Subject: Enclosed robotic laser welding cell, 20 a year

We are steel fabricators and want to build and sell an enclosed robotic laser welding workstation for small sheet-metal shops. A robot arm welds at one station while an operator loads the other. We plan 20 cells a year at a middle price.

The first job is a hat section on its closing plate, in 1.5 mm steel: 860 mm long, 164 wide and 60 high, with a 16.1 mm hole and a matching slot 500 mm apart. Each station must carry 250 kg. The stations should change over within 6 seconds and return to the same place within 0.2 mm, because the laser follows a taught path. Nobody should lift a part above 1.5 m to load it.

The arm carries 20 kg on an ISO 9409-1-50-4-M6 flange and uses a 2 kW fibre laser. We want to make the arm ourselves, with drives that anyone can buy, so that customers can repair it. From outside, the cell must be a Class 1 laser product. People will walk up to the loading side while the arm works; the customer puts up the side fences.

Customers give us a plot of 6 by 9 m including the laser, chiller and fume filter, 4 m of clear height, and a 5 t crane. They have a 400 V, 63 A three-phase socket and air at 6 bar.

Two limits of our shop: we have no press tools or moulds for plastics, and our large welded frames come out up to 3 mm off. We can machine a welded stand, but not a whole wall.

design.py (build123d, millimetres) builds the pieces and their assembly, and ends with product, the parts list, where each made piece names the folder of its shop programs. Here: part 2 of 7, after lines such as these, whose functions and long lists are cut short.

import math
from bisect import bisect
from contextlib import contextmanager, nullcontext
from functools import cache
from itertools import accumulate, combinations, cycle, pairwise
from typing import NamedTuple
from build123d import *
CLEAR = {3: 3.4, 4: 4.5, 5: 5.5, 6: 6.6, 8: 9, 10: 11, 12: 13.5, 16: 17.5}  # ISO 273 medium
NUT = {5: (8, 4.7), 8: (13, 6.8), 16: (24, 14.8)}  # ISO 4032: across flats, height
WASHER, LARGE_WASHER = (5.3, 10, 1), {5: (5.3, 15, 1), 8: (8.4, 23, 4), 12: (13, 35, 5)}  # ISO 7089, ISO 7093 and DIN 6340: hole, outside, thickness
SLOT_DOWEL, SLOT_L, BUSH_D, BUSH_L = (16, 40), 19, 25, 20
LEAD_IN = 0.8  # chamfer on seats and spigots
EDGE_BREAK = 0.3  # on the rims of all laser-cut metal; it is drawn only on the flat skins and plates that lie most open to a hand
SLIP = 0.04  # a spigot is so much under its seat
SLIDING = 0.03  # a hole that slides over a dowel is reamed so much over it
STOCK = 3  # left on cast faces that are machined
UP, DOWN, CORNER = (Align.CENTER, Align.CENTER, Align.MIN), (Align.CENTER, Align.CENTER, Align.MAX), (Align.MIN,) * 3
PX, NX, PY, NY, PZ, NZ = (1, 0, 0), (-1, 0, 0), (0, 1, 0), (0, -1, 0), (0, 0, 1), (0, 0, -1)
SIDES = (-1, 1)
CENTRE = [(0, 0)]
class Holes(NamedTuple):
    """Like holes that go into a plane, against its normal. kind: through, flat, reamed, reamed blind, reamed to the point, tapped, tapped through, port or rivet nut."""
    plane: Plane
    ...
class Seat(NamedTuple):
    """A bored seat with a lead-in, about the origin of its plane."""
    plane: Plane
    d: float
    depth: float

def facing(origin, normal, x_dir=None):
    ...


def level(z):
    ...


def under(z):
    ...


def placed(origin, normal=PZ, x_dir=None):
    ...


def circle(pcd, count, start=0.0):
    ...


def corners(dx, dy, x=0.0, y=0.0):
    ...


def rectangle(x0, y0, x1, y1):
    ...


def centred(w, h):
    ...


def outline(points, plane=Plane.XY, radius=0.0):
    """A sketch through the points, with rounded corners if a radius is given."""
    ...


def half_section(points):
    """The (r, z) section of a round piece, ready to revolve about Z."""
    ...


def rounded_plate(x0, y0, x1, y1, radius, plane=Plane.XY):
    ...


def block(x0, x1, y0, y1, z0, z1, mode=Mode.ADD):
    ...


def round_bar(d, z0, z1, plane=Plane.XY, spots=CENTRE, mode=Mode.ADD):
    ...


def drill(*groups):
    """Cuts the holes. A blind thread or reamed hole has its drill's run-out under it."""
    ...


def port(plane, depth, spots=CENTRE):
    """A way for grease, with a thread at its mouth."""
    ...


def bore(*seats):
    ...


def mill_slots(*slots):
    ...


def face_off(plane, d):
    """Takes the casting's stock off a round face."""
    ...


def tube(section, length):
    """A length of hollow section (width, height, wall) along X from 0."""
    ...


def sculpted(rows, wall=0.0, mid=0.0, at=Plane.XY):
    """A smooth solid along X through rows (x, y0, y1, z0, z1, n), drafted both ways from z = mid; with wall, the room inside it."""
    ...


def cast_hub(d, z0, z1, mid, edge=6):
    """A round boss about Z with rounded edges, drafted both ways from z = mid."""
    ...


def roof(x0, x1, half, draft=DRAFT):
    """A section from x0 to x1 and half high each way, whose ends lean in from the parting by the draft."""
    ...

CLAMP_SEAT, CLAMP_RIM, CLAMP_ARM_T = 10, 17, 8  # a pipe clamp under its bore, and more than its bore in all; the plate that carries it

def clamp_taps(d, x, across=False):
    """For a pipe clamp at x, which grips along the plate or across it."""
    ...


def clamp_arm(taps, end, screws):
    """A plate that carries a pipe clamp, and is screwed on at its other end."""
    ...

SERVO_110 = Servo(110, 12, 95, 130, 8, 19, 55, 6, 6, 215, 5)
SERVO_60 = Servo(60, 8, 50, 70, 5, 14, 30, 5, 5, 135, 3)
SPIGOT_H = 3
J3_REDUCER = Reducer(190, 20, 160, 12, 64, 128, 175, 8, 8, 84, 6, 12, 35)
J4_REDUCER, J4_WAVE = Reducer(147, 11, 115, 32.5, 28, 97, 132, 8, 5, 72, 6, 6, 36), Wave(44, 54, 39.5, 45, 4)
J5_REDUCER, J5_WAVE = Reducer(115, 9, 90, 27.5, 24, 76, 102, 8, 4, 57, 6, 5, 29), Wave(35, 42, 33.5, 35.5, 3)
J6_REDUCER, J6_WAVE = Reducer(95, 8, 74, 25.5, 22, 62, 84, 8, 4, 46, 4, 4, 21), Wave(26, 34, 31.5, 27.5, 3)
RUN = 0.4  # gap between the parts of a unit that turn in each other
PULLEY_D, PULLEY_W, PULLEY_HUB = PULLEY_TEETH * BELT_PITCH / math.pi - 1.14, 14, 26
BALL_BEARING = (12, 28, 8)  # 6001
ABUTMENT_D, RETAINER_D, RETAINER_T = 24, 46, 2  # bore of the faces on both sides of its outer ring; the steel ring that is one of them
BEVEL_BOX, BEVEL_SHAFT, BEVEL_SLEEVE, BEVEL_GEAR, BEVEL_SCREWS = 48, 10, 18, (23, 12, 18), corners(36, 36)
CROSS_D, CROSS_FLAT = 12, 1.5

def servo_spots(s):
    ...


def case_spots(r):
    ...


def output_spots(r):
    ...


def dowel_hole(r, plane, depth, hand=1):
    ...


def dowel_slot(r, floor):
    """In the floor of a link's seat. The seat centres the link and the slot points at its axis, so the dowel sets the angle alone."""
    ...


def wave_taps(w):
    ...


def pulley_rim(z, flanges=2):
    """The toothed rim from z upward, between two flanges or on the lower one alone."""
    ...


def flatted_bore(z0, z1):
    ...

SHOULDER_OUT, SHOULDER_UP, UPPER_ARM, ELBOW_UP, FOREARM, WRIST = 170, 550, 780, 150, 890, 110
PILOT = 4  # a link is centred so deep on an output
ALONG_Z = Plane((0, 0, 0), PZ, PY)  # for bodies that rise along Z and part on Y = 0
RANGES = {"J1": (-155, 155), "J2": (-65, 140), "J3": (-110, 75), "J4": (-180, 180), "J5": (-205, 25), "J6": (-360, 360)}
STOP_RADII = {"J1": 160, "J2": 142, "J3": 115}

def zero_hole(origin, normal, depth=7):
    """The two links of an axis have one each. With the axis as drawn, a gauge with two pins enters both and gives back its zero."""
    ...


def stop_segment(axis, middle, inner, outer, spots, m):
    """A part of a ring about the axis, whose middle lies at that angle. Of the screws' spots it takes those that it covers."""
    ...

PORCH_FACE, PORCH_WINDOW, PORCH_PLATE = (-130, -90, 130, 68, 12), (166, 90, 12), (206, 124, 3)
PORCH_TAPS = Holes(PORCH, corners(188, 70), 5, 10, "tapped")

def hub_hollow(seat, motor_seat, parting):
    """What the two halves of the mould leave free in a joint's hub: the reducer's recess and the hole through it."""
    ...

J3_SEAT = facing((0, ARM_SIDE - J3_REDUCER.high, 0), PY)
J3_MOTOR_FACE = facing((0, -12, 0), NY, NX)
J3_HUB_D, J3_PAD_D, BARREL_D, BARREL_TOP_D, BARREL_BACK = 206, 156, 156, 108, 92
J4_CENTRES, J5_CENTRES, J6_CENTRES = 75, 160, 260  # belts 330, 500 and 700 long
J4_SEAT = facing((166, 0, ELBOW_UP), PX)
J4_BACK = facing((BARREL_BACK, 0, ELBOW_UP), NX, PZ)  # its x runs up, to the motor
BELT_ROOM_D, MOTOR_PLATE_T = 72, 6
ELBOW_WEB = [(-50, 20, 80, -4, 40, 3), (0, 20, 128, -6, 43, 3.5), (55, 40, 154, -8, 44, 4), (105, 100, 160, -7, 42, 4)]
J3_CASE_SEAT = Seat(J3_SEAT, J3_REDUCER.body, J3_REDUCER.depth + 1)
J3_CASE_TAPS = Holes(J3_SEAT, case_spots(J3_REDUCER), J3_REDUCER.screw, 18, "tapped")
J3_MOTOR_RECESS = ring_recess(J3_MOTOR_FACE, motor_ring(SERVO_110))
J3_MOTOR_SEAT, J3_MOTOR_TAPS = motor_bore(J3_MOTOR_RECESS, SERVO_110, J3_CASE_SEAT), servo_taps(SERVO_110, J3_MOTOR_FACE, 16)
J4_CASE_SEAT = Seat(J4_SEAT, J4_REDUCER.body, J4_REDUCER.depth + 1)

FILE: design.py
J4_CASE_TAPS = Holes(J4_SEAT, case_spots(J4_REDUCER), J4_REDUCER.screw, 12, "tapped")
J4_PLATE_TAPS = Holes(J4_BACK, [(x, s * 45) for x in (-10, J4_CENTRES - 5) for s in SIDES], 5, 12, "tapped")
J4_PLATE, J4_PLATE_FACE = (-28, -53, J4_CENTRES + 42, 53, 12), (-30, -90, J4_CENTRES + 70, 90, 12)
BELT_TRAVEL, SIGHT_HOLE = 3, Holes(level(MOTOR_PLATE_T), [(30, 27)], 14, MOTOR_PLATE_T)  # a motor shifts so far each way; the belt is seen and plucked through the hole
J3_OUTLET = port(facing((0, 12, -J3_HUB_D / 2), NZ), (J3_HUB_D - SERVO_110.spigot) / 2 + 1)
ELBOW_ZEROS = [zero_hole((-J3_HUB_D / 2, 38, 0), NX, 8), zero_hole((J4_SEAT.origin.X - 10, -BARREL_D / 2 - 1, ELBOW_UP), NY)]
J3_STOP_AT = 270 - sum(RANGES["J3"]) / 2


@cache
def elbow_casting():
    """Without the cored belt room."""
    y0, y1, hub = J3_MOTOR_FACE.origin.Y, J3_SEAT.origin.Y, placed((0, 0, 0), PY)
    with BuildPart() as barrel:
        with BuildSketch(J4_BACK.offset(10)):
            with BuildLine():
                lean = math.asin((BARREL_D - BARREL_TOP_D) / 2 / J4_CENTRES)
                low, high = [(x + d / 2 * math.sin(lean), d / 2 * math.cos(lean)) for x, d in ((0, BARREL_D), (J4_CENTRES, BARREL_TOP_D))]
                Line(low, high)
                ThreePointArc(high, (J4_CENTRES + BARREL_TOP_D / 2, 0), (high[0], -high[1]))
                Line((high[0], -high[1]), (low[0], -low[1]))
                ThreePointArc((low[0], -low[1]), (-BARREL_D / 2, 0), low)
            make_face()
        extrude(amount=-110)
        extrude(outline(roof(BARREL_BACK - STOCK, J4_SEAT.origin.X + STOCK, BARREL_D / 2 + 1)), amount=400, mode=Mode.INTERSECT)
    with BuildPart() as casting:
        add(barrel.part)
        add(sculpted(ELBOW_WEB, at=ALONG_Z))
        add(hub * cast_hub(J3_HUB_D, y0 + 4, y1 + STOCK, 0, 4))
        add(hub * cast_hub(J3_PAD_D, y0 - STOCK, 10, 0, 2))
        add(hub_hollow(J3_CASE_SEAT, J3_MOTOR_SEAT, y1), mode=Mode.SUBTRACT)
    return casting.part


def elbow_room(prints=0.0):
    between = J4_SEAT.origin.X - J4_CASE_SEAT.depth + STOCK - BARREL_BACK
    with BuildPart() as room:
        with BuildSketch(J4_BACK.offset(STOCK + 4 + prints)):
            with Locations((J4_CENTRES / 2, 0)):
                SlotCenterToCenter(J4_CENTRES, BELT_ROOM_D)
        extrude(amount=-between - STOCK - 4 - prints)
        round_bar(J4_REDUCER.body - 2 * STOCK, STOCK - J4_CASE_SEAT.depth - 1, 10 + prints, J4_SEAT)
    return room.part


def make_elbow():
    with BuildPart() as elbow:
        add(elbow_casting())
        add(elbow_room(), mode=Mode.SUBTRACT)
        face_off(J3_SEAT, J3_HUB_D + 4)
        face_off(J3_MOTOR_FACE, J3_PAD_D + 4)
        face_off(J4_SEAT, BARREL_D + 4)
        extrude(rounded_plate(*J4_PLATE_FACE, J4_BACK), amount=4 * STOCK, mode=Mode.SUBTRACT)
        bore(J3_CASE_SEAT, J3_MOTOR_SEAT, J4_CASE_SEAT)
        drill(J3_MOTOR_RECESS, J3_CASE_TAPS, J3_MOTOR_TAPS, J4_CASE_TAPS, J4_PLATE_TAPS, J3_OUTLET, *ELBOW_ZEROS)
    return elbow.part


def make_j3_stop():
    return stop_segment("J3", J3_STOP_AT, J3_REDUCER.body / 2 + 0.5, STOP_RADII["J3"] + 8, case_spots(J3_REDUCER), J3_REDUCER.screw)


def motor_plate(edge, slots, motor_x):
    """A plate for a 60 flange servo, with slots along x to tension its belt."""
    extrude(rounded_plate(*edge), amount=MOTOR_PLATE_T)
    with BuildSketch() as holes:
        with Locations(*slots):
            SlotOverall(CLEAR[5] + 2 * BELT_TRAVEL, CLEAR[5])
        with Locations((motor_x, 0)):
            Circle(SERVO_60.spigot / 2 + 0.2)
    extrude(holes.sketch, amount=MOTOR_PLATE_T, mode=Mode.SUBTRACT)


def motor_plate_taps(x):
    return Holes(facing((x, 0, MOTOR_PLATE_T), PZ), servo_spots(SERVO_60), SERVO_60.screw, MOTOR_PLATE_T, "tapped through")


def make_j4_motor_plate():
    with BuildPart() as plate:
        motor_plate(J4_PLATE, J4_PLATE_TAPS.spots, J4_CENTRES)
        drill(motor_plate_taps(J4_CENTRES), Holes(level(MOTOR_PLATE_T), CENTRE, J4_REDUCER.bore + 2 * BELT_TRAVEL, MOTOR_PLATE_T), SIGHT_HOLE)
    return plate.part


# Forearm: a flange on the J4 output, a turned tube and the wrist housing. The first two lie along their own Z
FLANGE_D, FLANGE_T, FLANGE_PCD, TUBE_BORE, TUBE_FLANGE_T = 144, 18, 124, 80, 14
FLANGE_BOLTS = circle(FLANGE_PCD, 6, 30)
HOUSING_BACK = 350  # behind the wrist centre
TUBE_START = J4_SEAT.origin.X + J4_REDUCER.high + FLANGE_T
TUBE_L = FOREARM - HOUSING_BACK - TUBE_START
TUBE_ROOT_D, TUBE_NECK_D, TUBE_FILLET, TUBE_SPIGOT = 100, 92, 4, 4
FOREARM_FLANGE_SECTION = [(J4_REDUCER.bore / 2, 0), (J4_REDUCER.out / 2, 0), (J4_REDUCER.out / 2, LEAD_IN - PILOT), (J4_REDUCER.out / 2 + LEAD_IN, -PILOT), (FLANGE_D / 2 - 1, -PILOT),
                          (FLANGE_D / 2, 1 - PILOT), (FLANGE_D / 2, FLANGE_T), ((TUBE_BORE + 8 - SLIP) / 2, FLANGE_T), ((TUBE_BORE + 8 - SLIP) / 2, FLANGE_T + TUBE_SPIGOT - 1 - LEAD_IN),
                          ((TUBE_BORE + 8 - SLIP) / 2 - LEAD_IN, FLANGE_T + TUBE_SPIGOT - 1), (J4_REDUCER.bore / 2, FLANGE_T + TUBE_SPIGOT - 1)]
FOREARM_FLANGE_HOLES = [Holes(level(FLANGE_T + TUBE_SPIGOT - 1), output_spots(J4_REDUCER), 11, FLANGE_T + TUBE_SPIGOT - 11, "flat"), Holes(level(10), output_spots(J4_REDUCER), CLEAR[6], 10),
                        Holes(level(FLANGE_T), FLANGE_BOLTS, 8, FLANGE_T + PILOT, "tapped through")]
TUBE_HOLES = [Holes(under(0), FLANGE_BOLTS, CLEAR[8], TUBE_FLANGE_T), Holes(level(TUBE_L), FLANGE_BOLTS, CLEAR[8], TUBE_FLANGE_T)]
FLANGE_TOP = FLANGE_T + TUBE_SPIGOT - 1
# A dowel clocks each end of the tube, so the zero of J4 holds for the wrist too
SMALL_DOWEL, TUBE_PIN = (6, 16), circle(FLANGE_PCD, 1)
FLANGE_PIN = Holes(level(FLANGE_T), TUBE_PIN, SMALL_DOWEL[0], FLANGE_T + PILOT, "reamed")
TUBE_PINS = [h._replace(spots=TUBE_PIN, d=SMALL_DOWEL[0] + SLIDING, kind="reamed") for h in TUBE_HOLES]
FLANGE_CLOCKING, FLANGE_ZERO = dowel_slot(J4_REDUCER, under(0)), zero_hole((-FLANGE_D / 2, 0, FLANGE_T / 2), NX, 6)
# The wire tube turns with the forearm, and keeps the wrist's cables off the fast shaft of J4 and the motor plate; z = 0 is the flange's top
WIRE_TUBE, WIRE_COLLAR = (34, 30), (40, 3)
WIRE_TUBE_END = BARREL_BACK - MOTOR_PLATE_T - 2 - J4_SEAT.origin.X - J4_REDUCER.high - FLANGE_TOP
WIRE_TUBE_SECTION = [(WIRE_TUBE[1] / 2 + 1, WIRE_TUBE_END), (WIRE_TUBE[0] / 2, WIRE_TUBE_END), (WIRE_TUBE[0] / 2, 1 - FLANGE_TOP), ((J4_REDUCER.bore - SLIP) / 2, 2 - FLANGE_TOP), ((J4_REDUCER.bore - SLIP) / 2, 0),
                     (WIRE_COLLAR[0] / 2, 0), (WIRE_COLLAR[0] / 2, WIRE_COLLAR[1]), (WIRE_TUBE[1] / 2 + 2, WIRE_COLLAR[1]), (WIRE_TUBE[1] / 2, WIRE_COLLAR[1] - 2), (WIRE_TUBE[1] / 2, WIRE_TUBE_END + 1)]


def make_forearm_flange():
    with BuildPart() as flange:
        revolve(half_section(FOREARM_FLANGE_SECTION), Axis.Z)
        drill(*FOREARM_FLANGE_HOLES, FLANGE_PIN, FLANGE_ZERO)
        mill_slots(FLANGE_CLOCKING)
    return flange.part


def make_wire_tube():
    with BuildPart() as sleeve:
        revolve(half_section(WIRE_TUBE_SECTION), Axis.Z)
    return sleeve.part


def make_forearm_tube():
    a, b, t, spigot = FLANGE_D / 2, TUBE_BORE / 2, TUBE_FLANGE_T, (TUBE_BORE + 8 - SLIP) / 2
    with BuildPart() as forearm:
        with BuildSketch(Plane.XZ) as sketch:
            add(outline([(b, TUBE_SPIGOT), (b + 4, TUBE_SPIGOT), (b + 4, LEAD_IN), (b + 4 + LEAD_IN, 0), (a, 0), (a, t), (TUBE_ROOT_D / 2, t), (TUBE_NECK_D / 2, TUBE_L - t), (a, TUBE_L - t), (a, TUBE_L),
                         (spigot, TUBE_L), (spigot, TUBE_L + TUBE_SPIGOT - 1 - LEAD_IN), (spigot - LEAD_IN, TUBE_L + TUBE_SPIGOT - 1), (b, TUBE_L + TUBE_SPIGOT - 1)]))
            fillet([v for v in sketch.vertices() if TUBE_NECK_D / 2 - 0.1 < v.X < a - 1], TUBE_FILLET)
        revolve(axis=Axis.Z)
        drill(*TUBE_HOLES, *TUBE_PINS)
    return forearm.part


# Wrist housing: its origin is the wrist centre. Both wrist motors lie across its bay, and their belts run outside its cheek
WRIST_HALF, CHEEK_Y, CHEEK_HALF, CHEEK_BACK = 50, 96, 62, 316
HOUSING_ROWS = [(-345, -70, 70, -70, 70, 2), (-300, -64, 88, -62, 62, 3), (-250, -60, 92, -58, 58, 4), (-150, -58, 92, -57, 57, 4.5), (-102, -56, 92, -56, 56, 4.5)]
BAY_ROWS = [(-325, -44, 46, -44, 44, 2), (-295, -52, 74, -50, 50, 3.2), (-250, -52, 80, -50, 50, 4), (-150, -50, 80, -49, 49, 4.5), (-112, -48, 80, -48, 48, 4.5)]
HOUSING_END = facing((-HOUSING_BACK, 0, 0), NX)
CHEEK = facing((0, CHEEK_Y, 0), PY)
J5_SEAT = facing((0, WRIST_HALF + J5_REDUCER.high, 0), NY)
MOTOR_WINDOW, WRIST_PLATE, WRIST_PLATE_SLOTS = (76, 66), (-42, -48, 42, 48, 8), corners(56, 82)
HOUSING_SEAT = Seat(HOUSING_END, TUBE_BORE + 8.06, TUBE_SPIGOT)
HOUSING_TAPS, HOUSING_PIN = Holes(HOUSING_END, FLANGE_BOLTS, 8, 18, "tapped"), Holes(HOUSING_END, TUBE_PIN, SMALL_DOWEL[0], 9, "reamed blind")
J5_CASE_SEAT = Seat(J5_SEAT, J5_REDUCER.body, CHEEK_Y - J5_SEAT.origin.Y)
J5_CASE_TAPS = Holes(J5_SEAT, case_spots(J5_REDUCER), J5_REDUCER.screw, 13, "tapped")
WRIST_PLATE_TAPS = Holes(CHEEK, [(x - c, y) for c in (J5_CENTRES, J6_CENTRES) for x, y in WRIST_PLATE_SLOTS], 5, 12, "tapped")
BELT_COVER_TAPS = Holes(CHEEK, [(x, s * (CHEEK_HALF - 5)) for x in (-285, -150, -45) for s in SIDES], 4, 9, "tapped")
BELT_COVER_H, BELT_COVER_WALL, BELT_COVER_FLANGE = 58, 2.5, 4
BAY_SIDE = facing((-243, -66, 0), NY)  # a hand hole opposite the cheek opens on the plugs of both motors
BAY_LID, BAY_WINDOW, BAY_FACE = (156, 92, 3), (136, 66), (-81, -58, 90, 58, 10)
BAY_TAPS, HOUSING_ZERO = Holes(BAY_SIDE, corners(110, 80), 4, 9, "tapped"), zero_hole((CHEEK_HALF + 1, CHEEK_Y - 11, 0), PX)


def cheek_outline(inset, plane):
    """Round about J5 and square at the back."""
    a, back = CHEEK_HALF - inset, inset - CHEEK_BACK
    with BuildSketch(plane) as sketch:
        with BuildLine():
            Polyline((0, a), (back, a), (back, -a), (0, -a))
            ThreePointArc((0, -a), (a, 0), (0, a))
        make_face()
        fillet(sketch.vertices().group_by(Axis.X)[0], 22 - inset)
    return sketch.sketch


@cache
def wrist_housing_casting():
    """Without the cored bay."""
    with BuildPart() as cheek:
        extrude(cheek_outline(0, CHEEK.offset(10)), amount=-50)
        extrude(outline(roof(J5_SEAT.origin.Y - STOCK, CHEEK_Y + STOCK - 1, CHEEK_HALF + 1), Plane.YZ), amount=400, both=True, mode=Mode.INTERSECT)
    with BuildPart() as collar:
        round_bar(FLANGE_D, -30, 10, HOUSING_END)
        extrude(outline(roof(-HOUSING_BACK - STOCK + 1, 22 - HOUSING_BACK, FLANGE_D / 2 + 1), Plane.XZ), amount=100, both=True, mode=Mode.INTERSECT)
    with BuildPart() as rim:
        extrude(outline(roof(1 - BAY_LID[0] / 2, BAY_LID[0] / 2 - 1, BAY_LID[1] / 2), BAY_SIDE.offset(10), 8), amount=50, dir=PY)
        extrude(outline(roof(BAY_SIDE.origin.Y - STOCK, 0, BAY_LID[1] / 2 + 1), Plane.YZ), amount=400, both=True, mode=Mode.INTERSECT)
    with BuildPart() as casting:
        add(sculpted(HOUSING_ROWS))
        extrude(outline(roof(-400, HOUSING_ROWS[-1][0] - 3, 80), Plane.XZ), amount=200, both=True, mode=Mode.INTERSECT)
        add(cheek.part)
        add(collar.part)
        add(rim.part)
    return casting.part


@cache
def wrist_housing_room(prints=0.0):
    w, h = MOTOR_WINDOW
    with BuildPart() as room:
        add(sculpted(BAY_ROWS))
        round_bar(TUBE_BORE, -30, 8 + prints, HOUSING_END)
        for c in (J5_CENTRES, J6_CENTRES):
            extrude(rounded_plate(-c - w / 2, -h / 2, w / 2 - c, h / 2, 5, CHEEK.offset(6 + prints)), amount=-60 - prints)
        extrude(outline(centred(*BAY_WINDOW), BAY_SIDE.offset(6 + prints), 12), amount=50 + prints, dir=PY)
    return room.part


def make_wrist_housing():
    with BuildPart() as housing:
        add(wrist_housing_casting())
        add(wrist_housing_room(), mode=Mode.SUBTRACT)
        block(-CHEEK_BACK - 20, 100, CHEEK_Y, CHEEK_Y + 20, -100, 100, Mode.SUBTRACT)
        face_off(HOUSING_END, FLANGE_D + 4)
        face_off(J5_SEAT, 2 * CHEEK_HALF + 4)
        extrude(rounded_plate(*BAY_FACE, BAY_SIDE), amount=4 * STOCK, dir=NY, mode=Mode.SUBTRACT)
        bore(HOUSING_SEAT, J5_CASE_SEAT)
        drill(HOUSING_TAPS, HOUSING_PIN, J5_CASE_TAPS, WRIST_PLATE_TAPS, BELT_COVER_TAPS, BAY_TAPS, HOUSING_ZERO)
    return housing.part


def make_bay_lid():
    w, h, t = BAY_LID
    with BuildPart() as lid:
        extrude(outline(centred(w, h), radius=8), amount=t, dir=PZ)
        drill(Holes(level(t), BAY_TAPS.spots, CLEAR[4], t))
    return lid.part


def make_wrist_motor_plate():
    with BuildPart() as plate:
        motor_plate(WRIST_PLATE, WRIST_PLATE_SLOTS, 0)
        drill(motor_plate_taps(0))
    return plate.part


def make_belt_cover():
    """It lies on the cheek, with z outward."""
    def dome(inset, height, edge):
        with BuildPart() as shape:
            loft([cheek_outline(inset, Plane.XY), cheek_outline(inset + 4, level(height))], ruled=True)
            fillet(shape.faces().sort_by(Axis.Z)[-1].edges(), edge)
        return shape.part

    with BuildPart() as cover:
        extrude(cheek_outline(1, Plane.XY), amount=BELT_COVER_FLANGE)
        add(dome(9.5, BELT_COVER_H, 8))
        add(dome(9.5 + BELT_COVER_WALL, BELT_COVER_H - BELT_COVER_WALL, 8 - BELT_COVER_WALL), mode=Mode.SUBTRACT)
        drill(Holes(level(BELT_COVER_FLANGE), BELT_COVER_TAPS.spots, CLEAR[4], BELT_COVER_FLANGE))
    return cover.part


# Wrist: its origin is the wrist centre, X runs to the tool flange and Y along J5
TOOL_FLANGE_T, WRIST_WALL, WRIST_LID_T = 12, 10, 5
J6_SEAT = facing((WRIST - TOOL_FLANGE_T - J6_REDUCER.high, 0, 0), PX)
WRIST_FACE, WRIST_BACK = facing((0, WRIST_HALF + PILOT, 0), PY), facing((0, -WRIST_HALF, 0), NY)
WRIST_POCKET = (-36, -36, 52, 36, 24)
WRIST_SEAT = Seat(WRIST_FACE, J5_REDUCER.out, PILOT)
BEVEL_NECK = 25  # it centres the bevel box on J5
WRIST_HOLES = [Holes(WRIST_FACE.offset(-PILOT), output_spots(J5_REDUCER), CLEAR[5], WRIST_WALL), Holes(WRIST_FACE.offset(-PILOT), CENTRE, BEVEL_NECK, WRIST_WALL, "reamed"),
               dowel_hole(J5_REDUCER, WRIST_FACE.offset(-PILOT), WRIST_WALL, -1)]
WRIST_ZEROS = [zero_hole((x, y, WRIST_HALF), PZ, 6) for x, y in ((4, WRIST_HALF - 6), (J6_SEAT.origin.X - 8, 0))]
WRIST_LID_TAPS = Holes(WRIST_BACK, [(x, s * 43) for x in (0, 48) for s in SIDES], 4, 10, "tapped")
J6_CASE_SEAT = Seat(J6_SEAT, J6_REDUCER.body, J6_REDUCER.depth + 1)
J6_CASE_TAPS = Holes(J6_SEAT, case_spots(J6_REDUCER), J6_REDUCER.screw, 11, "tapped")
J6_HUB_T = 12
J6_HUB_HOLES = Holes(level(J6_HUB_T), wave_taps(J6_WAVE).spots, CLEAR[3], J6_HUB_T)
J6_HUB_SECTION = [(BEVEL_SHAFT / 2, -SPIGOT_H), ((J6_REDUCER.bore - SLIP) / 2 - 0.5, -SPIGOT_H), ((J6_REDUCER.bore - SLIP) / 2, 0.5 - SPIGOT_H), ((J6_REDUCER.bore - SLIP) / 2, 0),  # centred in the wave generator
                  (J6_WAVE.end / 2 + 1, 0), (J6_WAVE.end / 2 + 1, J6_HUB_T), (BEVEL_SHAFT / 2 + 0.5, J6_HUB_T), (BEVEL_SHAFT / 2, J6_HUB_T - 0.5)]
J6_HUB_KEY = (3, BEVEL_SHAFT / 2 + 1.4)  # DIN 6885: width, depth from the axis
BEVEL_TAPS = Holes(WRIST_BACK, BEVEL_SCREWS, 4, 10, "tapped")


def wrist_outline(front, plane):
    with BuildSketch(plane) as sketch:
        with BuildLine():
            Polyline((0, WRIST_HALF), (front, WRIST_HALF), (front, -WRIST_HALF), (0, -WRIST_HALF))
            ThreePointArc((0, -WRIST_HALF), (-WRIST_HALF, 0), (0, WRIST_HALF))
        make_face()
    return sketch.sketch


def make_wrist():
    with BuildPart() as wrist:
        extrude(wrist_outline(J6_SEAT.origin.X, WRIST_BACK), amount=-2 * WRIST_HALF - PILOT)
        extrude(rounded_plate(*WRIST_POCKET, WRIST_BACK), amount=WRIST_WALL - 2 * WRIST_HALF, mode=Mode.SUBTRACT)
        bore(WRIST_SEAT, J6_CASE_SEAT)
        drill(*WRIST_HOLES, WRIST_LID_TAPS, J6_CASE_TAPS, *WRIST_ZEROS)
    return wrist.part


def make_wrist_lid():
    with BuildPart() as lid:
        extrude(wrist_outline(J6_SEAT.origin.X - 12, Plane.XY), amount=WRIST_LID_T)
        drill(Holes(level(WRIST_LID_T), WRIST_LID_TAPS.spots + BEVEL_SCREWS, CLEAR[4], WRIST_LID_T))
    return lid.part


def make_bevel_box():
    a = BEVEL_BOX / 2
    with BuildPart() as box:
        block(-a, a, -WRIST_HALF, a, -a, a)
        chamfer(box.edges().filter_by(Axis.Y), 2)
        round_bar(BEVEL_NECK - SLIP, a, WRIST_HALF - 2, facing((0, 0, 0), PY))
        chamfer(box.edges().sort_by(Axis.Y)[-1], LEAD_IN)
        d, z0, z1 = BEVEL_GEAR
        for way, shaft in ((PY, BEVEL_SLEEVE), (PX, BEVEL_SHAFT)):
            round_bar(shaft + 0.1, -RUN, WRIST_HALF, facing((0, 0, 0), way), mode=Mode.SUBTRACT)
            round_bar(d + 2 * RUN, z0 - RUN, z1 + RUN, facing((0, 0, 0), way), mode=Mode.SUBTRACT)
        drill(BEVEL_TAPS)
    return box.part


def make_bevel_input():
    """A hollow shaft along its own Z."""
    with BuildPart() as sleeve:
        round_bar(BEVEL_SLEEVE, 0, BEVEL_BOX / 2)
        round_bar(*BEVEL_GEAR)
        flatted_bore(3, BEVEL_BOX / 2)
    return sleeve.part


def make_bevel_output():
    end = J6_SEAT.origin.X - J6_WAVE.below - 1
    with BuildPart() as shaft:
        round_bar(BEVEL_SHAFT - SLIP, BEVEL_GEAR[1], end)
        chamfer(shaft.edges().sort_by(Axis.Z)[-1], 0.5)
        round_bar(*BEVEL_GEAR)
        block(0, J6_HUB_KEY[1] - 0.2, 0.02 - J6_HUB_KEY[0] / 2, J6_HUB_KEY[0] / 2 - 0.02, end - 10, end - 1)
    return shaft.part


def make_j6_hub():
    with BuildPart() as hub:
        revolve(half_section(J6_HUB_SECTION), Axis.Z)
        block(0, J6_HUB_KEY[1], -J6_HUB_KEY[0] / 2, J6_HUB_KEY[0] / 2, -SPIGOT_H, J6_HUB_T, Mode.SUBTRACT)
        drill(J6_HUB_HOLES)
    return hub.part


# The cross shaft runs along J5 from the bevel box to the J6 belt; z is the distance from the wrist centre
J5_BELT_Y = J5_SEAT.origin.Y + J5_WAVE.below
J6_BELT_Y = J5_BELT_Y + PULLEY_W + 7
CROSS_START, CROSS_END, CROSS_COLLAR = 4, J6_BELT_Y + PULLEY_W - 5, 16
CROSS_SHOULDER = J5_BELT_Y + PULLEY_W - BALL_BEARING[2]
CROSS_FLATS = [(CROSS_START, BEVEL_BOX / 2 + 2), (J5_BELT_Y + PULLEY_W + 1, CROSS_END)]
CROSS_SECTION = [(0, CROSS_START), (CROSS_D / 2 - 0.5, CROSS_START), (CROSS_D / 2, CROSS_START + 0.5), (CROSS_D / 2, BEVEL_BOX / 2 + 4), (CROSS_COLLAR / 2, BEVEL_BOX / 2 + 6),
                 (CROSS_COLLAR / 2, CROSS_SHOULDER), (CROSS_D / 2, CROSS_SHOULDER), (CROSS_D / 2, CROSS_END - 0.5), (CROSS_D / 2 - 0.5, CROSS_END), (0, CROSS_END)]
CROSS_TAP = Holes(level(CROSS_END), CENTRE, 4, 12, "tapped")


def make_cross_shaft():
    with BuildPart() as shaft:
        revolve(half_section(CROSS_SECTION), Axis.Z)
        for z0, z1 in CROSS_FLATS:
            block(CROSS_D / 2 - CROSS_FLAT, CROSS_D, -CROSS_D, CROSS_D, z0, z1, Mode.SUBTRACT)
        drill(CROSS_TAP)
    return shaft.part


def make_bearing_retainer():
    """It lies under the screws of the J5 input pulley, and keeps the cross shaft's bearing in its seat when the warm aluminium lets go of it."""
    with BuildPart() as ring:
        round_bar(RETAINER_D, 0, RETAINER_T)
        drill(Holes(level(RETAINER_T), CENTRE, ABUTMENT_D, RETAINER_T), Holes(level(RETAINER_T), wave_taps(J5_WAVE).spots, CLEAR[J5_WAVE.screw], RETAINER_T))
    return ring.part


def make_cross_pulley():
    """Its hub clamps the bearing's inner ring against the shaft's collar."""
    with BuildPart() as pulley:
        pulley_rim(J6_BELT_Y)
        round_bar(CROSS_COLLAR, J5_BELT_Y + PULLEY_W, J6_BELT_Y)
        round_bar(CROSS_D + SLIP, J5_BELT_Y, CROSS_FLATS[1][0] + 1, mode=Mode.SUBTRACT)
        flatted_bore(J5_BELT_Y, CROSS_END + 1)
        drill(Holes(level(J6_BELT_Y + PULLEY_W), CENTRE, CLEAR[4], PULLEY_W))
    return pulley.part


# Tool flange: ISO 9409-1-50-4-M6, on the J6 output
TOOL_BOLTS, TOOL_PIN, TOOL_RECESS, TOOL_SPIGOT = circle(50, 4), circle(50, 1, 45), 31.5, 63
TOOL_FLANGE_SECTION = [(J6_REDUCER.bore / 2, 0), (J6_REDUCER.out / 2, 0), (J6_REDUCER.out / 2, LEAD_IN - PILOT), (J6_REDUCER.out / 2 + LEAD_IN, -PILOT), (36, -PILOT), (36, TOOL_FLANGE_T - 6),
                       ((TOOL_SPIGOT - SLIP) / 2, TOOL_FLANGE_T - 6), ((TOOL_SPIGOT - SLIP) / 2, TOOL_FLANGE_T - LEAD_IN), ((TOOL_SPIGOT - SLIP) / 2 - LEAD_IN, TOOL_FLANGE_T),
                       (TOOL_RECESS / 2 + 0.5, TOOL_FLANGE_T), (TOOL_RECESS / 2, TOOL_FLANGE_T - 0.5), (TOOL_RECESS / 2, TOOL_FLANGE_T - 6), (J6_REDUCER.bore / 2, TOOL_FLANGE_T - 6)]
TOOL_TAPS = Holes(level(TOOL_FLANGE_T), TOOL_BOLTS, 6, TOOL_FLANGE_T, "tapped through")

TOOL_FLANGE_HOLES = [Holes(level(TOOL_FLANGE_T), output_spots(J6_REDUCER), 8, 6, "flat"), Holes(level(6), output_spots(J6_REDUCER), CLEAR[4], 6), TOOL_TAPS,
                     Holes(level(TOOL_FLANGE_T), TOOL_PIN, 6, TOOL_FLANGE_T, "reamed"), dowel_hole(J6_REDUCER, level(TOOL_FLANGE_T), TOOL_FLANGE_T)]
TOOL_ZERO = zero_hole((36, 0, 2.5), PX, 4)


def make_tool_flange():
    with BuildPart() as flange:
        revolve(half_section(TOOL_FLANGE_SECTION), Axis.Z)
        drill(*TOOL_FLANGE_HOLES, TOOL_ZERO)
    return flange.part


# Laser head: z runs from the tool flange to the focus, and the beam lies BEAM_OFFSET along x
BRACKET = (-42, -48, 62, 48, 12)
BRACKET_T, BEAM_OFFSET, FIBRE_Z, FIBRE_OUT, NOZZLE_Z, NOZZLE_L = 16, 60, 115, 200, 345, 40
CONDUIT_D, CONDUIT_CLAMP_X = 30, -FIBRE_OUT - 22  # a clamp behind the fibre's plug takes the conduit's weight, pull and twist
COLLIMATOR_SIDE = facing((0, -CONDUIT_D / 2 - CLAMP_SEAT, FIBRE_Z), NY)
COLLIMATOR_TAPS, CONDUIT_CLAMP_TAPS = Holes(COLLIMATOR_SIDE, [(-95, 0), (-50, 0)], 6, 14, "tapped"), clamp_taps(CONDUIT_D, CONDUIT_CLAMP_X)
BRACKET_SEAT = Seat(under(-PILOT), TOOL_SPIGOT, PILOT)
HEAD_X, HEAD_PITCH = 10, (84, 76)
HEAD_BOLTS = corners(*HEAD_PITCH, HEAD_X)
HEAD_PINS = Holes(level(BRACKET_T), [(HEAD_X, s * HEAD_PITCH[1] / 2) for s in SIDES], SMALL_DOWEL[0], BRACKET_T + PILOT, "reamed")  # the head's foot has a hole for one and a slot for the other
BRACKET_HOLES = [Holes(level(BRACKET_T), TOOL_BOLTS, 11, 7, "flat"), Holes(level(BRACKET_T - 7), TOOL_BOLTS, CLEAR[6], BRACKET_T - 7),
                 Holes(level(BRACKET_T), TOOL_PIN, 6 + SLIDING, BRACKET_T, "reamed"), Holes(level(BRACKET_T), HEAD_BOLTS, 6, BRACKET_T + PILOT, "tapped through")]
HEAD_FOOT_T = 10
NOZZLE_THREAD = (16, 1.5, 10)
NOZZLE_SECTION = [(4, -NOZZLE_THREAD[2]), (7, -NOZZLE_THREAD[2]), (8, 1 - NOZZLE_THREAD[2]), (8, -3), (6.8, -3), (6.8, 0), (12, 0), (12, 12), (5.5, NOZZLE_L), (4, NOZZLE_L)]


def make_head_bracket():
    with BuildPart() as bracket:
        extrude(rounded_plate(*BRACKET, level(-PILOT)), amount=BRACKET_T + PILOT)
        bore(BRACKET_SEAT)
        drill(*BRACKET_HOLES, HEAD_PINS)
    return bracket.part


def make_laser_head():
    """Collimator, wobble mirror housing, focus block, cover glass drawer and air knife."""
    foot, beam = BRACKET_T + HEAD_FOOT_T, [(BEAM_OFFSET, 0)]
    with BuildPart() as head:
        extrude(rounded_plate(*BRACKET, level(BRACKET_T)), amount=HEAD_FOOT_T)
        block(-20, 60, -22, 22, foot, 90)
        extrude(rounded_plate(-22, -27, BEAM_OFFSET + 40, 27, 6, level(70)), amount=90)  # mirror housing
        round_bar(44, 0, BEAM_OFFSET + 85, facing((0, 0, FIBRE_Z), PX))  # mirror motors
        round_bar(44, 0, 72, facing((10, 0, FIBRE_Z), PY))
        block(-110, 0, -25, 25, FIBRE_Z - 25, FIBRE_Z + 25)  # collimator
        round_bar(40, 0, 160, facing((0, 0, FIBRE_Z), NX))  # QBH socket
        round_bar(30, 0, FIBRE_OUT, facing((0, 0, FIBRE_Z), NX))
        extrude(rounded_plate(BEAM_OFFSET - 30, -30, BEAM_OFFSET + 30, 30, 6, level(160)), amount=70)  # focus block
        block(BEAM_OFFSET - 36, BEAM_OFFSET + 30, -24, 24, 208, 222)  # drawer
        round_bar(50, 230, 275, spots=beam)
        block(BEAM_OFFSET - 44, BEAM_OFFSET - 20, -18, 18, 250, 270)  # air knife
        with Locations((BEAM_OFFSET, 0, 275)):
            Cone(25, 13, NOZZLE_Z - 275, align=UP)
        drill(Holes(level(foot), HEAD_BOLTS, CLEAR[6], HEAD_FOOT_T), Holes(level(NOZZLE_Z), beam, NOZZLE_THREAD[0], 12), Holes(level(NOZZLE_Z), beam, 12, 110), COLLIMATOR_TAPS)
        with BuildSketch(level(BRACKET_T)) as pin_holes:
            with Locations(HEAD_PINS.spots[0]):
                Circle((HEAD_PINS.d + SLIDING) / 2)
            with Locations(HEAD_PINS.spots[1]):
                SlotOverall(HEAD_PINS.d + 2, HEAD_PINS.d + SLIDING, rotation=90)
        extrude(pin_holes.sketch, amount=HEAD_FOOT_T, mode=Mode.SUBTRACT)
    return head.part


def make_conduit_arm():
    return clamp_arm(CONDUIT_CLAMP_TAPS, -35, COLLIMATOR_TAPS)


def make_nozzle():
    with BuildPart() as nozzle:
        revolve(half_section(NOZZLE_SECTION), Axis.Z)
    return nozzle.part


# Connector plate of the base, with the encoders' battery board behind it
ARM_SOCKET, ARM_SOCKET_SPOTS = ((22, 0), (22, 6), (18, 6), (18, 28)), [(-24, -20), (58, -20)]  # the round one's front; the places for power and for the encoders
POWER_FLANGE, POWER_CUT, POWER_SCREWS = (113, 43, 4), (86, 35), corners(103, 32)  # bulkhead housing of size 16 B
POWER_TAPS = Holes(facing((*ARM_SOCKET_SPOTS[0], PORCH_PLATE[2]), PZ), POWER_SCREWS, 4, PORCH_PLATE[2], "rivet nut")
BOARD, BOARD_HOLES, BOARD_Y, STANDOFF = (100, 36, 1.6), corners(92, 28), 24, (4.2, 8)
HOLDER_X, HOLDER_PEGS, HOLDER_LEADS = -18, 16.95, 37.8  # Bulgin BX0123, for one 3.6 V cell ER17330


def make_connector_plate():
    w, h, t = PORCH_PLATE
    with BuildPart() as plate:
        extrude(rounded_plate(-w / 2, -h / 2, w / 2, h / 2, 6), amount=t)
        extrude(outline(centred(*POWER_CUT), POWER_TAPS.plane, 2), amount=t, dir=NZ, mode=Mode.SUBTRACT)
        drill(Holes(level(t), PORCH_TAPS.spots, CLEAR[5], t), Holes(level(t), ARM_SOCKET_SPOTS[1:], 32.4, t), POWER_TAPS,
              Holes(level(t), [(x, y + BOARD_Y) for x, y in BOARD_HOLES], STANDOFF[0], t))
    return plate.part


def make_power_socket():
    """Flange, collar and the insert with its 40 contacts; the locking lever is left off."""
    (w, h, t), (cut_w, cut_h) = POWER_FLANGE, POWER_CUT
    with BuildPart() as socket:
        extrude(outline(centred(w, h), radius=4), amount=t, dir=PZ)
        extrude(outline(centred(cut_w + 7, h), radius=4), amount=29, dir=PZ)
        extrude(outline(centred(cut_w, cut_h), level(12), 2), amount=17, dir=PZ, mode=Mode.SUBTRACT)
        extrude(outline(centred(cut_w - 2, cut_h - 2), radius=2), amount=27, dir=NZ)
        round_bar(2.5, 12, 24, spots=[(7 * i - 31.5, 7 * j - 10.5) for i in range(10) for j in range(4)])
        drill(Holes(level(t), POWER_SCREWS, CLEAR[4], t))
    return socket.part


@cache
def make_standoff():
    with BuildPart() as post:
        round_bar(STANDOFF[0], 0, STANDOFF[1])
        round_bar(3, 0, STANDOFF[1], mode=Mode.SUBTRACT)
    return post.part


def make_battery_board():
    w, h, t = BOARD
    with BuildPart() as board:
        Box(w, h, t, align=UP)
        drill(Holes(level(t), BOARD_HOLES + [(HOLDER_X + s * HOLDER_PEGS / 2, 0) for s in SIDES], 3.2, t))
    return board.part


# ======================================================================================================================
# Skid and cabin. The front wall's outer face is y = 0, and the cabin is centred on x = 0
# ======================================================================================================================
WIDTH, DEPTH, HEIGHT = 3000, 3400, 3290
SKID, POST, RIB, BEAM = (80, 120, 4), (60, 60, 5), (40, 40, 2), (80, 120, 5)  # hollow sections: width, height, wall
SKID_LOW, FLOOR_T, SKIN_T, SEAM = 50, 5, 2, 2
SKID_TOP = SKID_LOW + SKID[1]
SKID_Z, FLOOR = SKID_TOP - SKID[1] / 2, SKID_TOP + FLOOR_T
P, R = POST[0], RIB[0]
MID = P / 2  # posts and ribs share their middle plane, this far inside the outer face
RECESS = MID - R / 2 - SKIN_T
HALF, EAVES = WIDTH / 2, HEIGHT - P
INNER = HALF - P
AXIS_Y, ARM_Y = MID, MID + 2000  # the table's axis; J1
SEAT, SEAT_T, SEAT_BOLTS = 660, 20, corners(584, 584) + [(0, -292), (0, 292)]
SEAT_PINS, SEAT_DOWEL = [(s * 292, -s * 80) for s in SIDES], (20, 40)  # a round dowel and one in a slotted bush hold each of pedestal and riser in its place
SKID_INSET, SPINE_X, NOSE_Y, NOSE_T = 50, 280, AXIS_Y - 320, 4
CROSS_YS = [SKID_INSET + SKID[0] / 2, 1130, 2500, DEPTH - SKID_INSET - SKID[0] / 2]
SIDE_RAIL_X = HALF - SKID_INSET - SKID[0] / 2
CABINET_X, CABINET_Y, CABINET = -1900, 120, (600, 430, 750)  # middle of its open front; width, depth, height
OUTRIGGER_YS, OUTRIGGER_L, BEARER_XS = (CABINET_Y + 70, CABINET_Y + 360), 750, (-240, 240)
PAD, FOOT_H, FOOT_D, FOOT_STUD = (150, 80, 20), 26, 80, 80
PAD_TAP = Holes(level(PAD[2]), CENTRE, 16, PAD[2], "tapped through")
INNER_FEET, ACCESS_D = [(s * (SPINE_X + 100), ARM_Y) for s in SIDES], 56  # they carry the arm, and are set and locked through plugged holes in the floor
# Each foot: x, y and the way in which its pad reaches under the skid
FEET = [*[(s * 760, 10, PY) for s in SIDES], *[(s * (HALF - 10), y, (-s, 0, 0)) for s in SIDES for y in (90, DEPTH / 2, DEPTH - 90)],
        *[(s * (SPINE_X + 80), NOSE_Y + 45, (-s, 0, 0)) for s in SIDES], *[(*at, (-s, 0, 0)) for s, at in zip(SIDES, INNER_FEET)], (CABINET_X - 240, OUTRIGGER_YS[0] + 80, NY)]

DOOR_HEAD, OPENING_TOP, SKIRT_TOP = 2250, 1700, 760
PACKER_T = 4  # between a side wall and each post; the strip is chosen from 2 to 8 thick, to suit the weldments
SIDE_START = P + PACKER_T
SIDE_STUDS = [*(SIDE_START + R / 2 + 740 * k for k in range(3)), 2440, DEPTH - SIDE_START - R / 2]  # the first two bays of the right wall are the doors
REAR_STUDS = [k * (INNER - R / 2) / 2 for k in range(-2, 3)]
HEADER_SEAM, MONITOR_BAY = 820, 170
HEADER_STUDS = [s * x for s in SIDES for x in (MONITOR_BAY, HEADER_SEAM, INNER - R / 2)]
HEADER_LOW = OPENING_TOP + P
STUD_L, SIDE_L, SKIRT_IN = EAVES - FLOOR - 2 * R, DEPTH - 2 * SIDE_START, SEAT / 2 + 5
CORNER_BOLTS = (450, 1250, 2000, 2950)  # heights
SIDE_BOLTS, END_BOLTS, SKIRT_BOLTS = (340, 2000, 2900), (-1100, 400, 1100), (500, 1100)  # along the walls
ROOF_SEAMS, ROOF_RIBS, HOOD_Y, HOOD = (940, 2140), (P + R / 2, 510, 2740, DEPTH - P - R / 2), 1540, (900, 560, 250)  # hood: foot, top, height
ROOF_Z = HEIGHT - RECESS - SKIN_T
WALL_BOLT, WALL_BOLT_L, WALL_HOLE = 8, 30, 15  # the wide holes take up 3.5 each way of what the weldments are out


def bolt_ways(xs):
    """A screw and its large washer pass the rib's upper wall and bear on the lower one, so the rib isn't crushed."""
    spots = [(x, 0) for x in xs]
    return [Holes(level(R / 2), spots, LARGE_WASHER[WALL_BOLT][1] + 2, RIB[2]), Holes(level(R / 2), spots, WALL_HOLE, R)]


def tube_taps(xs, section, m=WALL_BOLT, side=PZ):
    """Holes for rivet nuts in one wall of a tube."""
    return Holes(facing(Vector(side) * (section[1] / 2), side), [(x, 0) for x in xs], m, section[2], "rivet nut")


POST_TAPS = tube_taps([z - FLOOR for z in CORNER_BOLTS], POST)
LOCK_Z, LOCK_INSET, GUARD_Z, INNER_STOP_Z = 1420, 105, 1200, 1000
MULLION_TAPS = tube_taps([z - FLOOR - R + s * reach for z, reach in ((GUARD_Z, 55), (INNER_STOP_Z, 44)) for s in SIDES], RIB, 4)
CAMERA_X, HANGER_X, ROOF_CAP_T, LINER_H = 900, -800, 3, 1000
LAMP_TAPS, CAMERA_TAPS = tube_taps([INNER + s * 580 for s in SIDES], RIB, 4, NZ), tube_taps([INNER + x + s * 35 for x in (CAMERA_X, HANGER_X) for s in SIDES], RIB, 4, NZ)
BEARER_TAPS = tube_taps([60, CABINET[1] - 60], POST)
BEAM_HALF, BEAM_END, BEAM_LOW = 450, 1050, 780
BEAM_TOP, BEAM_INNER = BEAM_LOW + BEAM[1], BEAM_HALF - BEAM[0]
PARTITION_GAP, THROAT = 15, 4  # from the opening to the partition's frame, and to its steel lips
PARTITION_HALF, PARTITION_LOW, PARTITION_TOP, PARTITION_SEAMS = INNER - PARTITION_GAP, SKIRT_TOP + PARTITION_GAP, OPENING_TOP - PARTITION_GAP, (455, 935)
INDEX_R, INDEX_TOP, LEDGE_T = 940, SKIRT_TOP - 10, 20  # the index pin stands in the cabin, under the end of the beam
PARTITION_FOOT, DECK = (70, 220, 10), (2 * BEAM_HALF - 10, 760, 3)
SADDLE_Z = BEAM_TOP + DECK[2] + PARTITION_FOOT[2]
PARTITION_TAPS = tube_taps([BEAM_END + s * 80 for s in SIDES], BEAM, 10)
DOOR_SEAM, DOOR_RAIL_Z = 3, 1300
DOOR_W, DOOR_LOW, DOOR_GAP = SIDE_STUDS[1] - SIDE_STUDS[0] - DOOR_SEAM, FLOOR + 5, 35  # the leaf's frame stands DOOR_GAP inside the seams
DOOR_FRAME = (SIDE_STUDS[1] - SIDE_STUDS[0] - 2 * DOOR_GAP, FLOOR + R + 15, DOOR_HEAD - DOOR_GAP)  # width, bottom, top
DOOR_TAG_TAPS = tube_taps([GUARD_Z - DOOR_FRAME[1] + s * 35 for s in SIDES], RIB, 4)
CONSOLE_COLUMN, CONSOLE_FOOT, CONSOLE_LOW = (150, 200, 3), (550, 630, 75, 3), 930
CONSOLE_FEET_H = 15

# Every sawn length: section, length and holes
TUBES = {
    "side rail": (SKID, DEPTH - 2 * SKID_INSET, []),
    "spine": (SKID, DEPTH - SKID_INSET - NOSE_Y, []),
    "outer cross member": (SKID, SIDE_RAIL_X - SPINE_X - SKID[0], []),
    "inner cross member": (SKID, 2 * SPINE_X - SKID[0], []),
    "outrigger": (SKID, OUTRIGGER_L, []),
    "cabinet bearer": (POST, CABINET[1], [BEARER_TAPS]),
    "index post": (SKID, INDEX_TOP - LEDGE_T - FLOOR, []),
    "post": (POST, EAVES - FLOOR, [POST_TAPS]),
    "lintel": (POST, 2 * INNER, []),
    "end rail": (RIB, 2 * INNER, bolt_ways([INNER + x for x in END_BOLTS])),
    "header stud": (RIB, EAVES - R - HEADER_LOW, []),
    "skirt rail": (RIB, INNER - SKIRT_IN, []),
    "skirt sill": (RIB, INNER - SKIRT_IN, bolt_ways([x - SKIRT_IN for x in SKIRT_BOLTS])),
    "skirt stud": (RIB, SKIRT_TOP - FLOOR - 2 * R, []),
    "side wall rail": (RIB, SIDE_L, bolt_ways([y - SIDE_START for y in SIDE_BOLTS])),
    "stud": (RIB, STUD_L, []),
    "end stud": (RIB, STUD_L, bolt_ways([z - FLOOR - R for z in CORNER_BOLTS])),
    "door mullion": (RIB, STUD_L, [MULLION_TAPS]),
    "short nogging": (RIB, SIDE_STUDS[1] - SIDE_STUDS[0] - R, []),
    "long nogging": (RIB, SIDE_STUDS[3] - SIDE_STUDS[2] - R, []),
    "rear nogging": (RIB, REAR_STUDS[1] - REAR_STUDS[0] - R, []),
    "roof side rail": (POST, DEPTH - 2 * ROOF_CAP_T, [tube_taps([y - ROOF_CAP_T for y in SIDE_BOLTS], POST, side=NZ)]),
    "roof end rail": (POST, 2 * INNER, [tube_taps([INNER + x for x in END_BOLTS], POST, side=NZ)]),
    "roof rib": (RIB, 2 * INNER, []),
    "lamp rib": (RIB, 2 * INNER, [LAMP_TAPS]),
    "camera rib": (RIB, 2 * INNER, [LAMP_TAPS, CAMERA_TAPS]),
    "hood rib": (RIB, ROOF_SEAMS[1] - ROOF_SEAMS[0] - R, []),
    "hinge stile": (RIB, DOOR_FRAME[2] - DOOR_FRAME[1], []),
    "latch stile": (RIB, DOOR_FRAME[2] - DOOR_FRAME[1], [DOOR_TAG_TAPS]),
    "door rail": (RIB, DOOR_FRAME[0] - 2 * R, []),
    "beam rail": (BEAM, 2 * BEAM_END, [PARTITION_TAPS]),
    "beam end": (BEAM, 2 * BEAM_HALF, []),
    "beam cross member": (BEAM, 2 * BEAM_INNER, []),
    "partition top rail": (RIB, 2 * PARTITION_HALF, []),
    "partition stile": (RIB, PARTITION_TOP - PARTITION_LOW - 2 * R, []),
    "partition sill": (RIB, PARTITION_HALF - BEAM_HALF - 2, []),
    "partition saddle": (RIB, 2 * BEAM_HALF + 4, []),
    "console column": (CONSOLE_COLUMN, CONSOLE_LOW - CONSOLE_FEET_H - CONSOLE_FOOT[2], []),
}
MITRED = ("beam rail", "beam end")  # at 45 degrees, with the short side toward +Y


@cache
def make_tube(name):
    shape, length, holes = TUBES[name]
    with BuildPart() as sawn:
        tube(shape, length)
        if name in MITRED:
            w = shape[0]
            extrude(outline([(0, -w / 2), (length, -w / 2), (length - w, w / 2), (w, w / 2)]), amount=shape[1], both=True, mode=Mode.INTERSECT)
        drill(*holes)
    return sawn.part


def plate(points, t, *holes, radius=0.0):
    """A flat piece on z = 0, cut to the points."""
    with BuildPart() as flat:
        extrude(outline(points, radius=radius), amount=t, dir=PZ)
        drill(*holes)
    return flat.part


def through(t, spots, d):
    return Holes(level(t), spots, d, t)


def tapped(t, spots, m):
    return Holes(level(t), spots, m, t, "tapped through")


def reamed(t, spots, d):
    return Holes(level(t), spots, d, t, "reamed")


def nutted(t, spots, m):
    return Holes(level(t), spots, m, t, "rivet nut")


def windowed(points, t, window, *holes, radius=0.0):
    """A flat piece with an opening (x0, y0, x1, y1, corner radius)."""
    with BuildPart() as flat:
        add(plate(points, t, *holes, radius=radius))
        extrude(rounded_plate(*window), amount=t, dir=PZ, mode=Mode.SUBTRACT)
    return flat.part


def rims(face):
    """The outline and the openings of a flat piece's face, without the round holes, which their fittings cover."""
    return [wire for wire in face.wires() if len(wire.edges()) > 1]


def edges_broken(blank):
    """A flat piece whose rims are chamfered on both faces."""
    with BuildPart() as flat:
        add(blank)
        chamfer([edge for face in flat.faces().sort_by(SortBy.AREA)[-2:] for rim in rims(face) for edge in rim.edges()], EDGE_BREAK)
    return flat.part


# Floor plates are drawn where they lie, in x and y
WALL_BOLT_SPOTS = [(s * (HALF - MID), y) for s in SIDES for y in SIDE_BOLTS] + [(s * x, MID) for s in SIDES for x in SKIRT_BOLTS] + [(x, DEPTH - MID) for x in END_BOLTS]
FLOOR_EDGES = [4, CROSS_YS[1], CROSS_YS[2], DEPTH - 4]
FLOOR_TAPS = [nutted(FLOOR_T, [(x, y) for x, y in WALL_BOLT_SPOTS if a < y < b], WALL_BOLT) for a, b in zip(FLOOR_EDGES, FLOOR_EDGES[1:])]
# Each is held on the router by four holes, which the skid's side rails close from below
FLOOR_TOOLING = [through(FLOOR_T, corners(2 * SIDE_RAIL_X, (b - a) / 2, 0, (a + b) / 2), CLEAR[6]) for a, b in pairwise(FLOOR_EDGES)]
SEAT_TAPS = tapped(SEAT_T, SEAT_BOLTS, 16)
SEAT_PIN_HOLES = [reamed(SEAT_T, [spot], size[0]) for spot, size in zip(SEAT_PINS, (SEAT_DOWEL, SLOT_DOWEL))]
PACKER_HOLES = through(PACKER_T, POST_TAPS.spots, WALL_HOLE)


def floor_outline(k):
    return rectangle(8 - HALF, FLOOR_EDGES[k] + 1, HALF - 8, FLOOR_EDGES[k + 1] - 1)


def make_front_floor():
    a, (first, *rest) = SEAT / 2 + 2, floor_outline(0)
    return edges_broken(plate([first, (-a, first[1]), (-a, AXIS_Y + a), (a, AXIS_Y + a), (a, first[1]), *rest], FLOOR_T, FLOOR_TAPS[0], FLOOR_TOOLING[0]))


def make_middle_floor():
    a = SEAT / 2 + 2
    return edges_broken(windowed(floor_outline(1), FLOOR_T, (-a, ARM_Y - a, a, ARM_Y + a, 4), FLOOR_TAPS[1], FLOOR_TOOLING[1], through(FLOOR_T, INNER_FEET, ACCESS_D)))


def make_floor_plug():
    """Its lip springs out under the plate."""
    r = ACCESS_D / 2
    with BuildPart() as cap:
        revolve(half_section([(0, 3), (r + 4, 3), (r + 5, 0), (r, 0), (r, -FLOOR_T), (r + 2, -FLOOR_T), (r - 1, -FLOOR_T - 4), (r - 4, -FLOOR_T - 4), (r - 4, 0), (0, 0)]), Axis.Z)
    return cap.part


def make_rear_floor():
    return edges_broken(plate(floor_outline(2), FLOOR_T, FLOOR_TAPS[2], FLOOR_TOOLING[2]))


def make_seat_plate():
    return plate(centred(SEAT, SEAT), SEAT_T, SEAT_TAPS, *SEAT_PIN_HOLES, radius=10)


def make_packer():
    return plate(rectangle(0, -R / 2, EAVES - FLOOR, R / 2), PACKER_T, PACKER_HOLES)


def make_nose_plate():
    return edges_broken(plate(centred(2 * SPINE_X + SKID[0], SKID[1]), NOSE_T, radius=6))


def make_skid_cap():
    return plate(centred(SKID[0] - 2, SKID[1] - 2), NOSE_T, radius=5)


def make_roof_cap():
    return plate(centred(P, P), ROOF_CAP_T, radius=1.5 * POST[2])


def make_foot_pad():
    return plate(rectangle(-30, -PAD[1] / 2, PAD[0] - 30, PAD[1] / 2), PAD[2], PAD_TAP, radius=10)


def make_levelling_foot():
    """Its origin is on the floor. It is turned by its hexagon, or from above by the socket in its stud."""
    with BuildPart() as foot:
        revolve(half_section([(0, 0), (FOOT_D / 2, 0), (FOOT_D / 2, 5), (16, 12), (7, 15), (7, FOOT_H), (8, FOOT_H), (8, FOOT_H + FOOT_STUD - 1), (7, FOOT_H + FOOT_STUD), (0, FOOT_H + FOOT_STUD)]), Axis.Z)
        with BuildSketch(level(FOOT_H)):
            RegularPolygon(NUT[16][0] / 2, 6, major_radius=False)
        extrude(amount=-9)
        with BuildSketch(level(FOOT_H + FOOT_STUD)):
            RegularPolygon(4, 6, major_radius=False)
        extrude(amount=-8, mode=Mode.SUBTRACT)
    return foot.part


# Skins are drawn as seen from outside: x along the wall, y the height above the floor
MONITOR, MONITOR_TILT, MONITOR_Z, MONITOR_Y, VESA = (830, 490, 45), 17, 2800, -195, corners(200, 200)
MONITOR_BOLTS = corners(180, 70, 0, MONITOR_Z + 70)
NAME_PLATE, NAME_PLATE_AT = (340, 290), (-1090, 3000)
NAME_PLATE_TAPS = nutted(SKIN_T, corners(NAME_PLATE[0] - 20, NAME_PLATE[1] - 20, *NAME_PLATE_AT), 4)
TOWER_AT, TOWER_SCREWS = (-1375, 3120), [(s * 20, 0) for s in SIDES]
TOWER_TAPS = nutted(SKIN_T, [(TOWER_AT[0] + x, TOWER_AT[1]) for x, _ in TOWER_SCREWS], 4)
MIDDLE_GROMMET, BLIND_GROMMET = ((0, 2420), 56), ((1310, 1880), 32)  # place and hole
MONITOR_GROMMET, SERVICE_GROMMET, SIDE_GROMMET = ((0, 2700), 56), ((360, 420), 56), ((350, 330), 90)
PEDESTAL, PEDESTAL_WALL, PEDESTAL_FOOT, PEDESTAL_TOP, PEDESTAL_H, PLATE_T = 520, 10, 640, 570, 370, 20
PEDESTAL_LOW = SKID_TOP + SEAT_T + PLATE_T
TOP_Z = PEDESTAL_LOW + PEDESTAL_H + PLATE_T
GUARD_D, GUARD_TOP = 308.4, BEAM_LOW - 10
SKIN_LOW, SKIN_TOP = FLOOR + 1, EAVES - 0.5
WINDOW, WINDOW_Z, WINDOW_R, GASKET_LAP, PANE_T = (560, 540), 1740, 90, 14, 6
LATCH_HOLE = 22.4
INLET, INLET_AT, COWL = (480, 120), (-350, 2000), (560, 520, 80)  # the air that the filter draws comes in here
APRON_T, LIP = 5, 1  # a rubber apron laps so far onto what it closes against


def skin(width, low, high, *holes):
    return plate(rectangle(-width / 2, low, width / 2, high), SKIN_T, *holes)


def grommet_hole(grommet):
    return through(SKIN_T, [grommet[0]], grommet[1])


def make_header_middle_skin():
    return edges_broken(skin(2 * HEADER_SEAM - SEAM, HEADER_LOW + 0.5, SKIN_TOP, grommet_hole(MONITOR_GROMMET), grommet_hole(MIDDLE_GROMMET), through(SKIN_T, MONITOR_BOLTS, CLEAR[6])))


def make_header_left_skin():
    return edges_broken(plate(rectangle(0.5 - INNER, HEADER_LOW + 0.5, -HEADER_SEAM - SEAM / 2, SKIN_TOP), SKIN_T, NAME_PLATE_TAPS, TOWER_TAPS, through(SKIN_T, [TOWER_AT], 12)))


def make_header_right_skin():
    return edges_broken(plate(rectangle(HEADER_SEAM + SEAM / 2, HEADER_LOW + 0.5, INNER - 0.5, SKIN_TOP), SKIN_T, grommet_hole(BLIND_GROMMET)))


def make_monitor_plate():
    """It backs the middle bay."""
    a = MONITOR_BAY - R / 2 - 0.5
    return plate(rectangle(-a, HEADER_LOW + 0.5, a, EAVES - R - 0.5), FLOOR_T, through(FLOOR_T, MONITOR_BOLTS, CLEAR[6]), through(FLOOR_T, [MONITOR_GROMMET[0], MIDDLE_GROMMET[0]], MONITOR_GROMMET[1] + 24))


# Liners are a second skin on the inside of the ribs, at the heights where people stand and where the work throws the beam back.
# They end short of the corners and the sills, which leaves the screws in reach and lets the air in
LINER_LOW, SKIRT_LINER_LOW, LINER_LAP = 500, 350, 6
WALL_LINER_W, FRONT_LINER_Y = INNER - R / 2 - SEAM, 320


def make_liner():
    """That of the header."""
    return plate(centred(INNER - MONITOR_BAY - R / 2, LINER_H), SKIN_T)


def make_skirt_liner():
    return skin(INNER - SKIRT_IN - 1, SKIRT_LINER_LOW, SKIRT_TOP - 5)


def make_wall_liner():
    return skin(WALL_LINER_W, LINER_LOW, DOOR_HEAD)


def make_front_liner():
    return skin(SIDE_STUDS[2] - SEAM - FRONT_LINER_Y, LINER_LOW, DOOR_HEAD)


def make_door_liner():
    return skin(DOOR_FRAME[0] - 2 * (R - LINER_LAP), DOOR_FRAME[1] + R - LINER_LAP, DOOR_RAIL_Z)


def make_skirt_skin():
    """The right one; it closes round the pedestal, and a tongue rises under the beam, inside the sweep of the partition's lips."""
    a, b, c, low, top, tip = SKIRT_IN, PEDESTAL / 2 + 3, PEDESTAL_TOP / 2 + 3, PEDESTAL_LOW + 3, TOP_Z + 3, BEAM_HALF + 2 - THROAT
    tongue = [(tip, SKIRT_TOP), (tip, BEAM_LOW - THROAT), (GUARD_D / 2 + 5, BEAM_LOW - THROAT)]
    return plate([(a, SKIN_LOW), (INNER - 0.5, SKIN_LOW), (INNER - 0.5, SKIRT_TOP), *tongue, (GUARD_D / 2 + 5, top), (c, top), (c, top - PLATE_T - 6), (b, top - PLATE_T - 6), (b, low), (a, low)], SKIN_T)


def make_apron():
    """Behind the skirt, it shuts the light in round the pedestal and under the beam."""
    steps = [(GUARD_D / 2, TOP_Z - LIP), (PEDESTAL_TOP / 2, TOP_Z - PLATE_T + LIP), (PEDESTAL / 2, PEDESTAL_LOW - LIP), (PEDESTAL_FOOT / 2, PEDESTAL_LOW - PLATE_T - LIP), (SEAT / 2, FLOOR)]
    tops, tip = [BEAM_LOW + LIP, *(z for _, z in steps)], BEAM_HALF + 2 + LIP
    return plate([(SKIRT_IN, FLOOR), (SKIRT_IN, SKIRT_TOP), (tip, SKIRT_TOP), (tip, tops[0]), *[(x - LIP, z) for (x, low), top in zip(steps, tops) for z in (top, low)]], APRON_T)
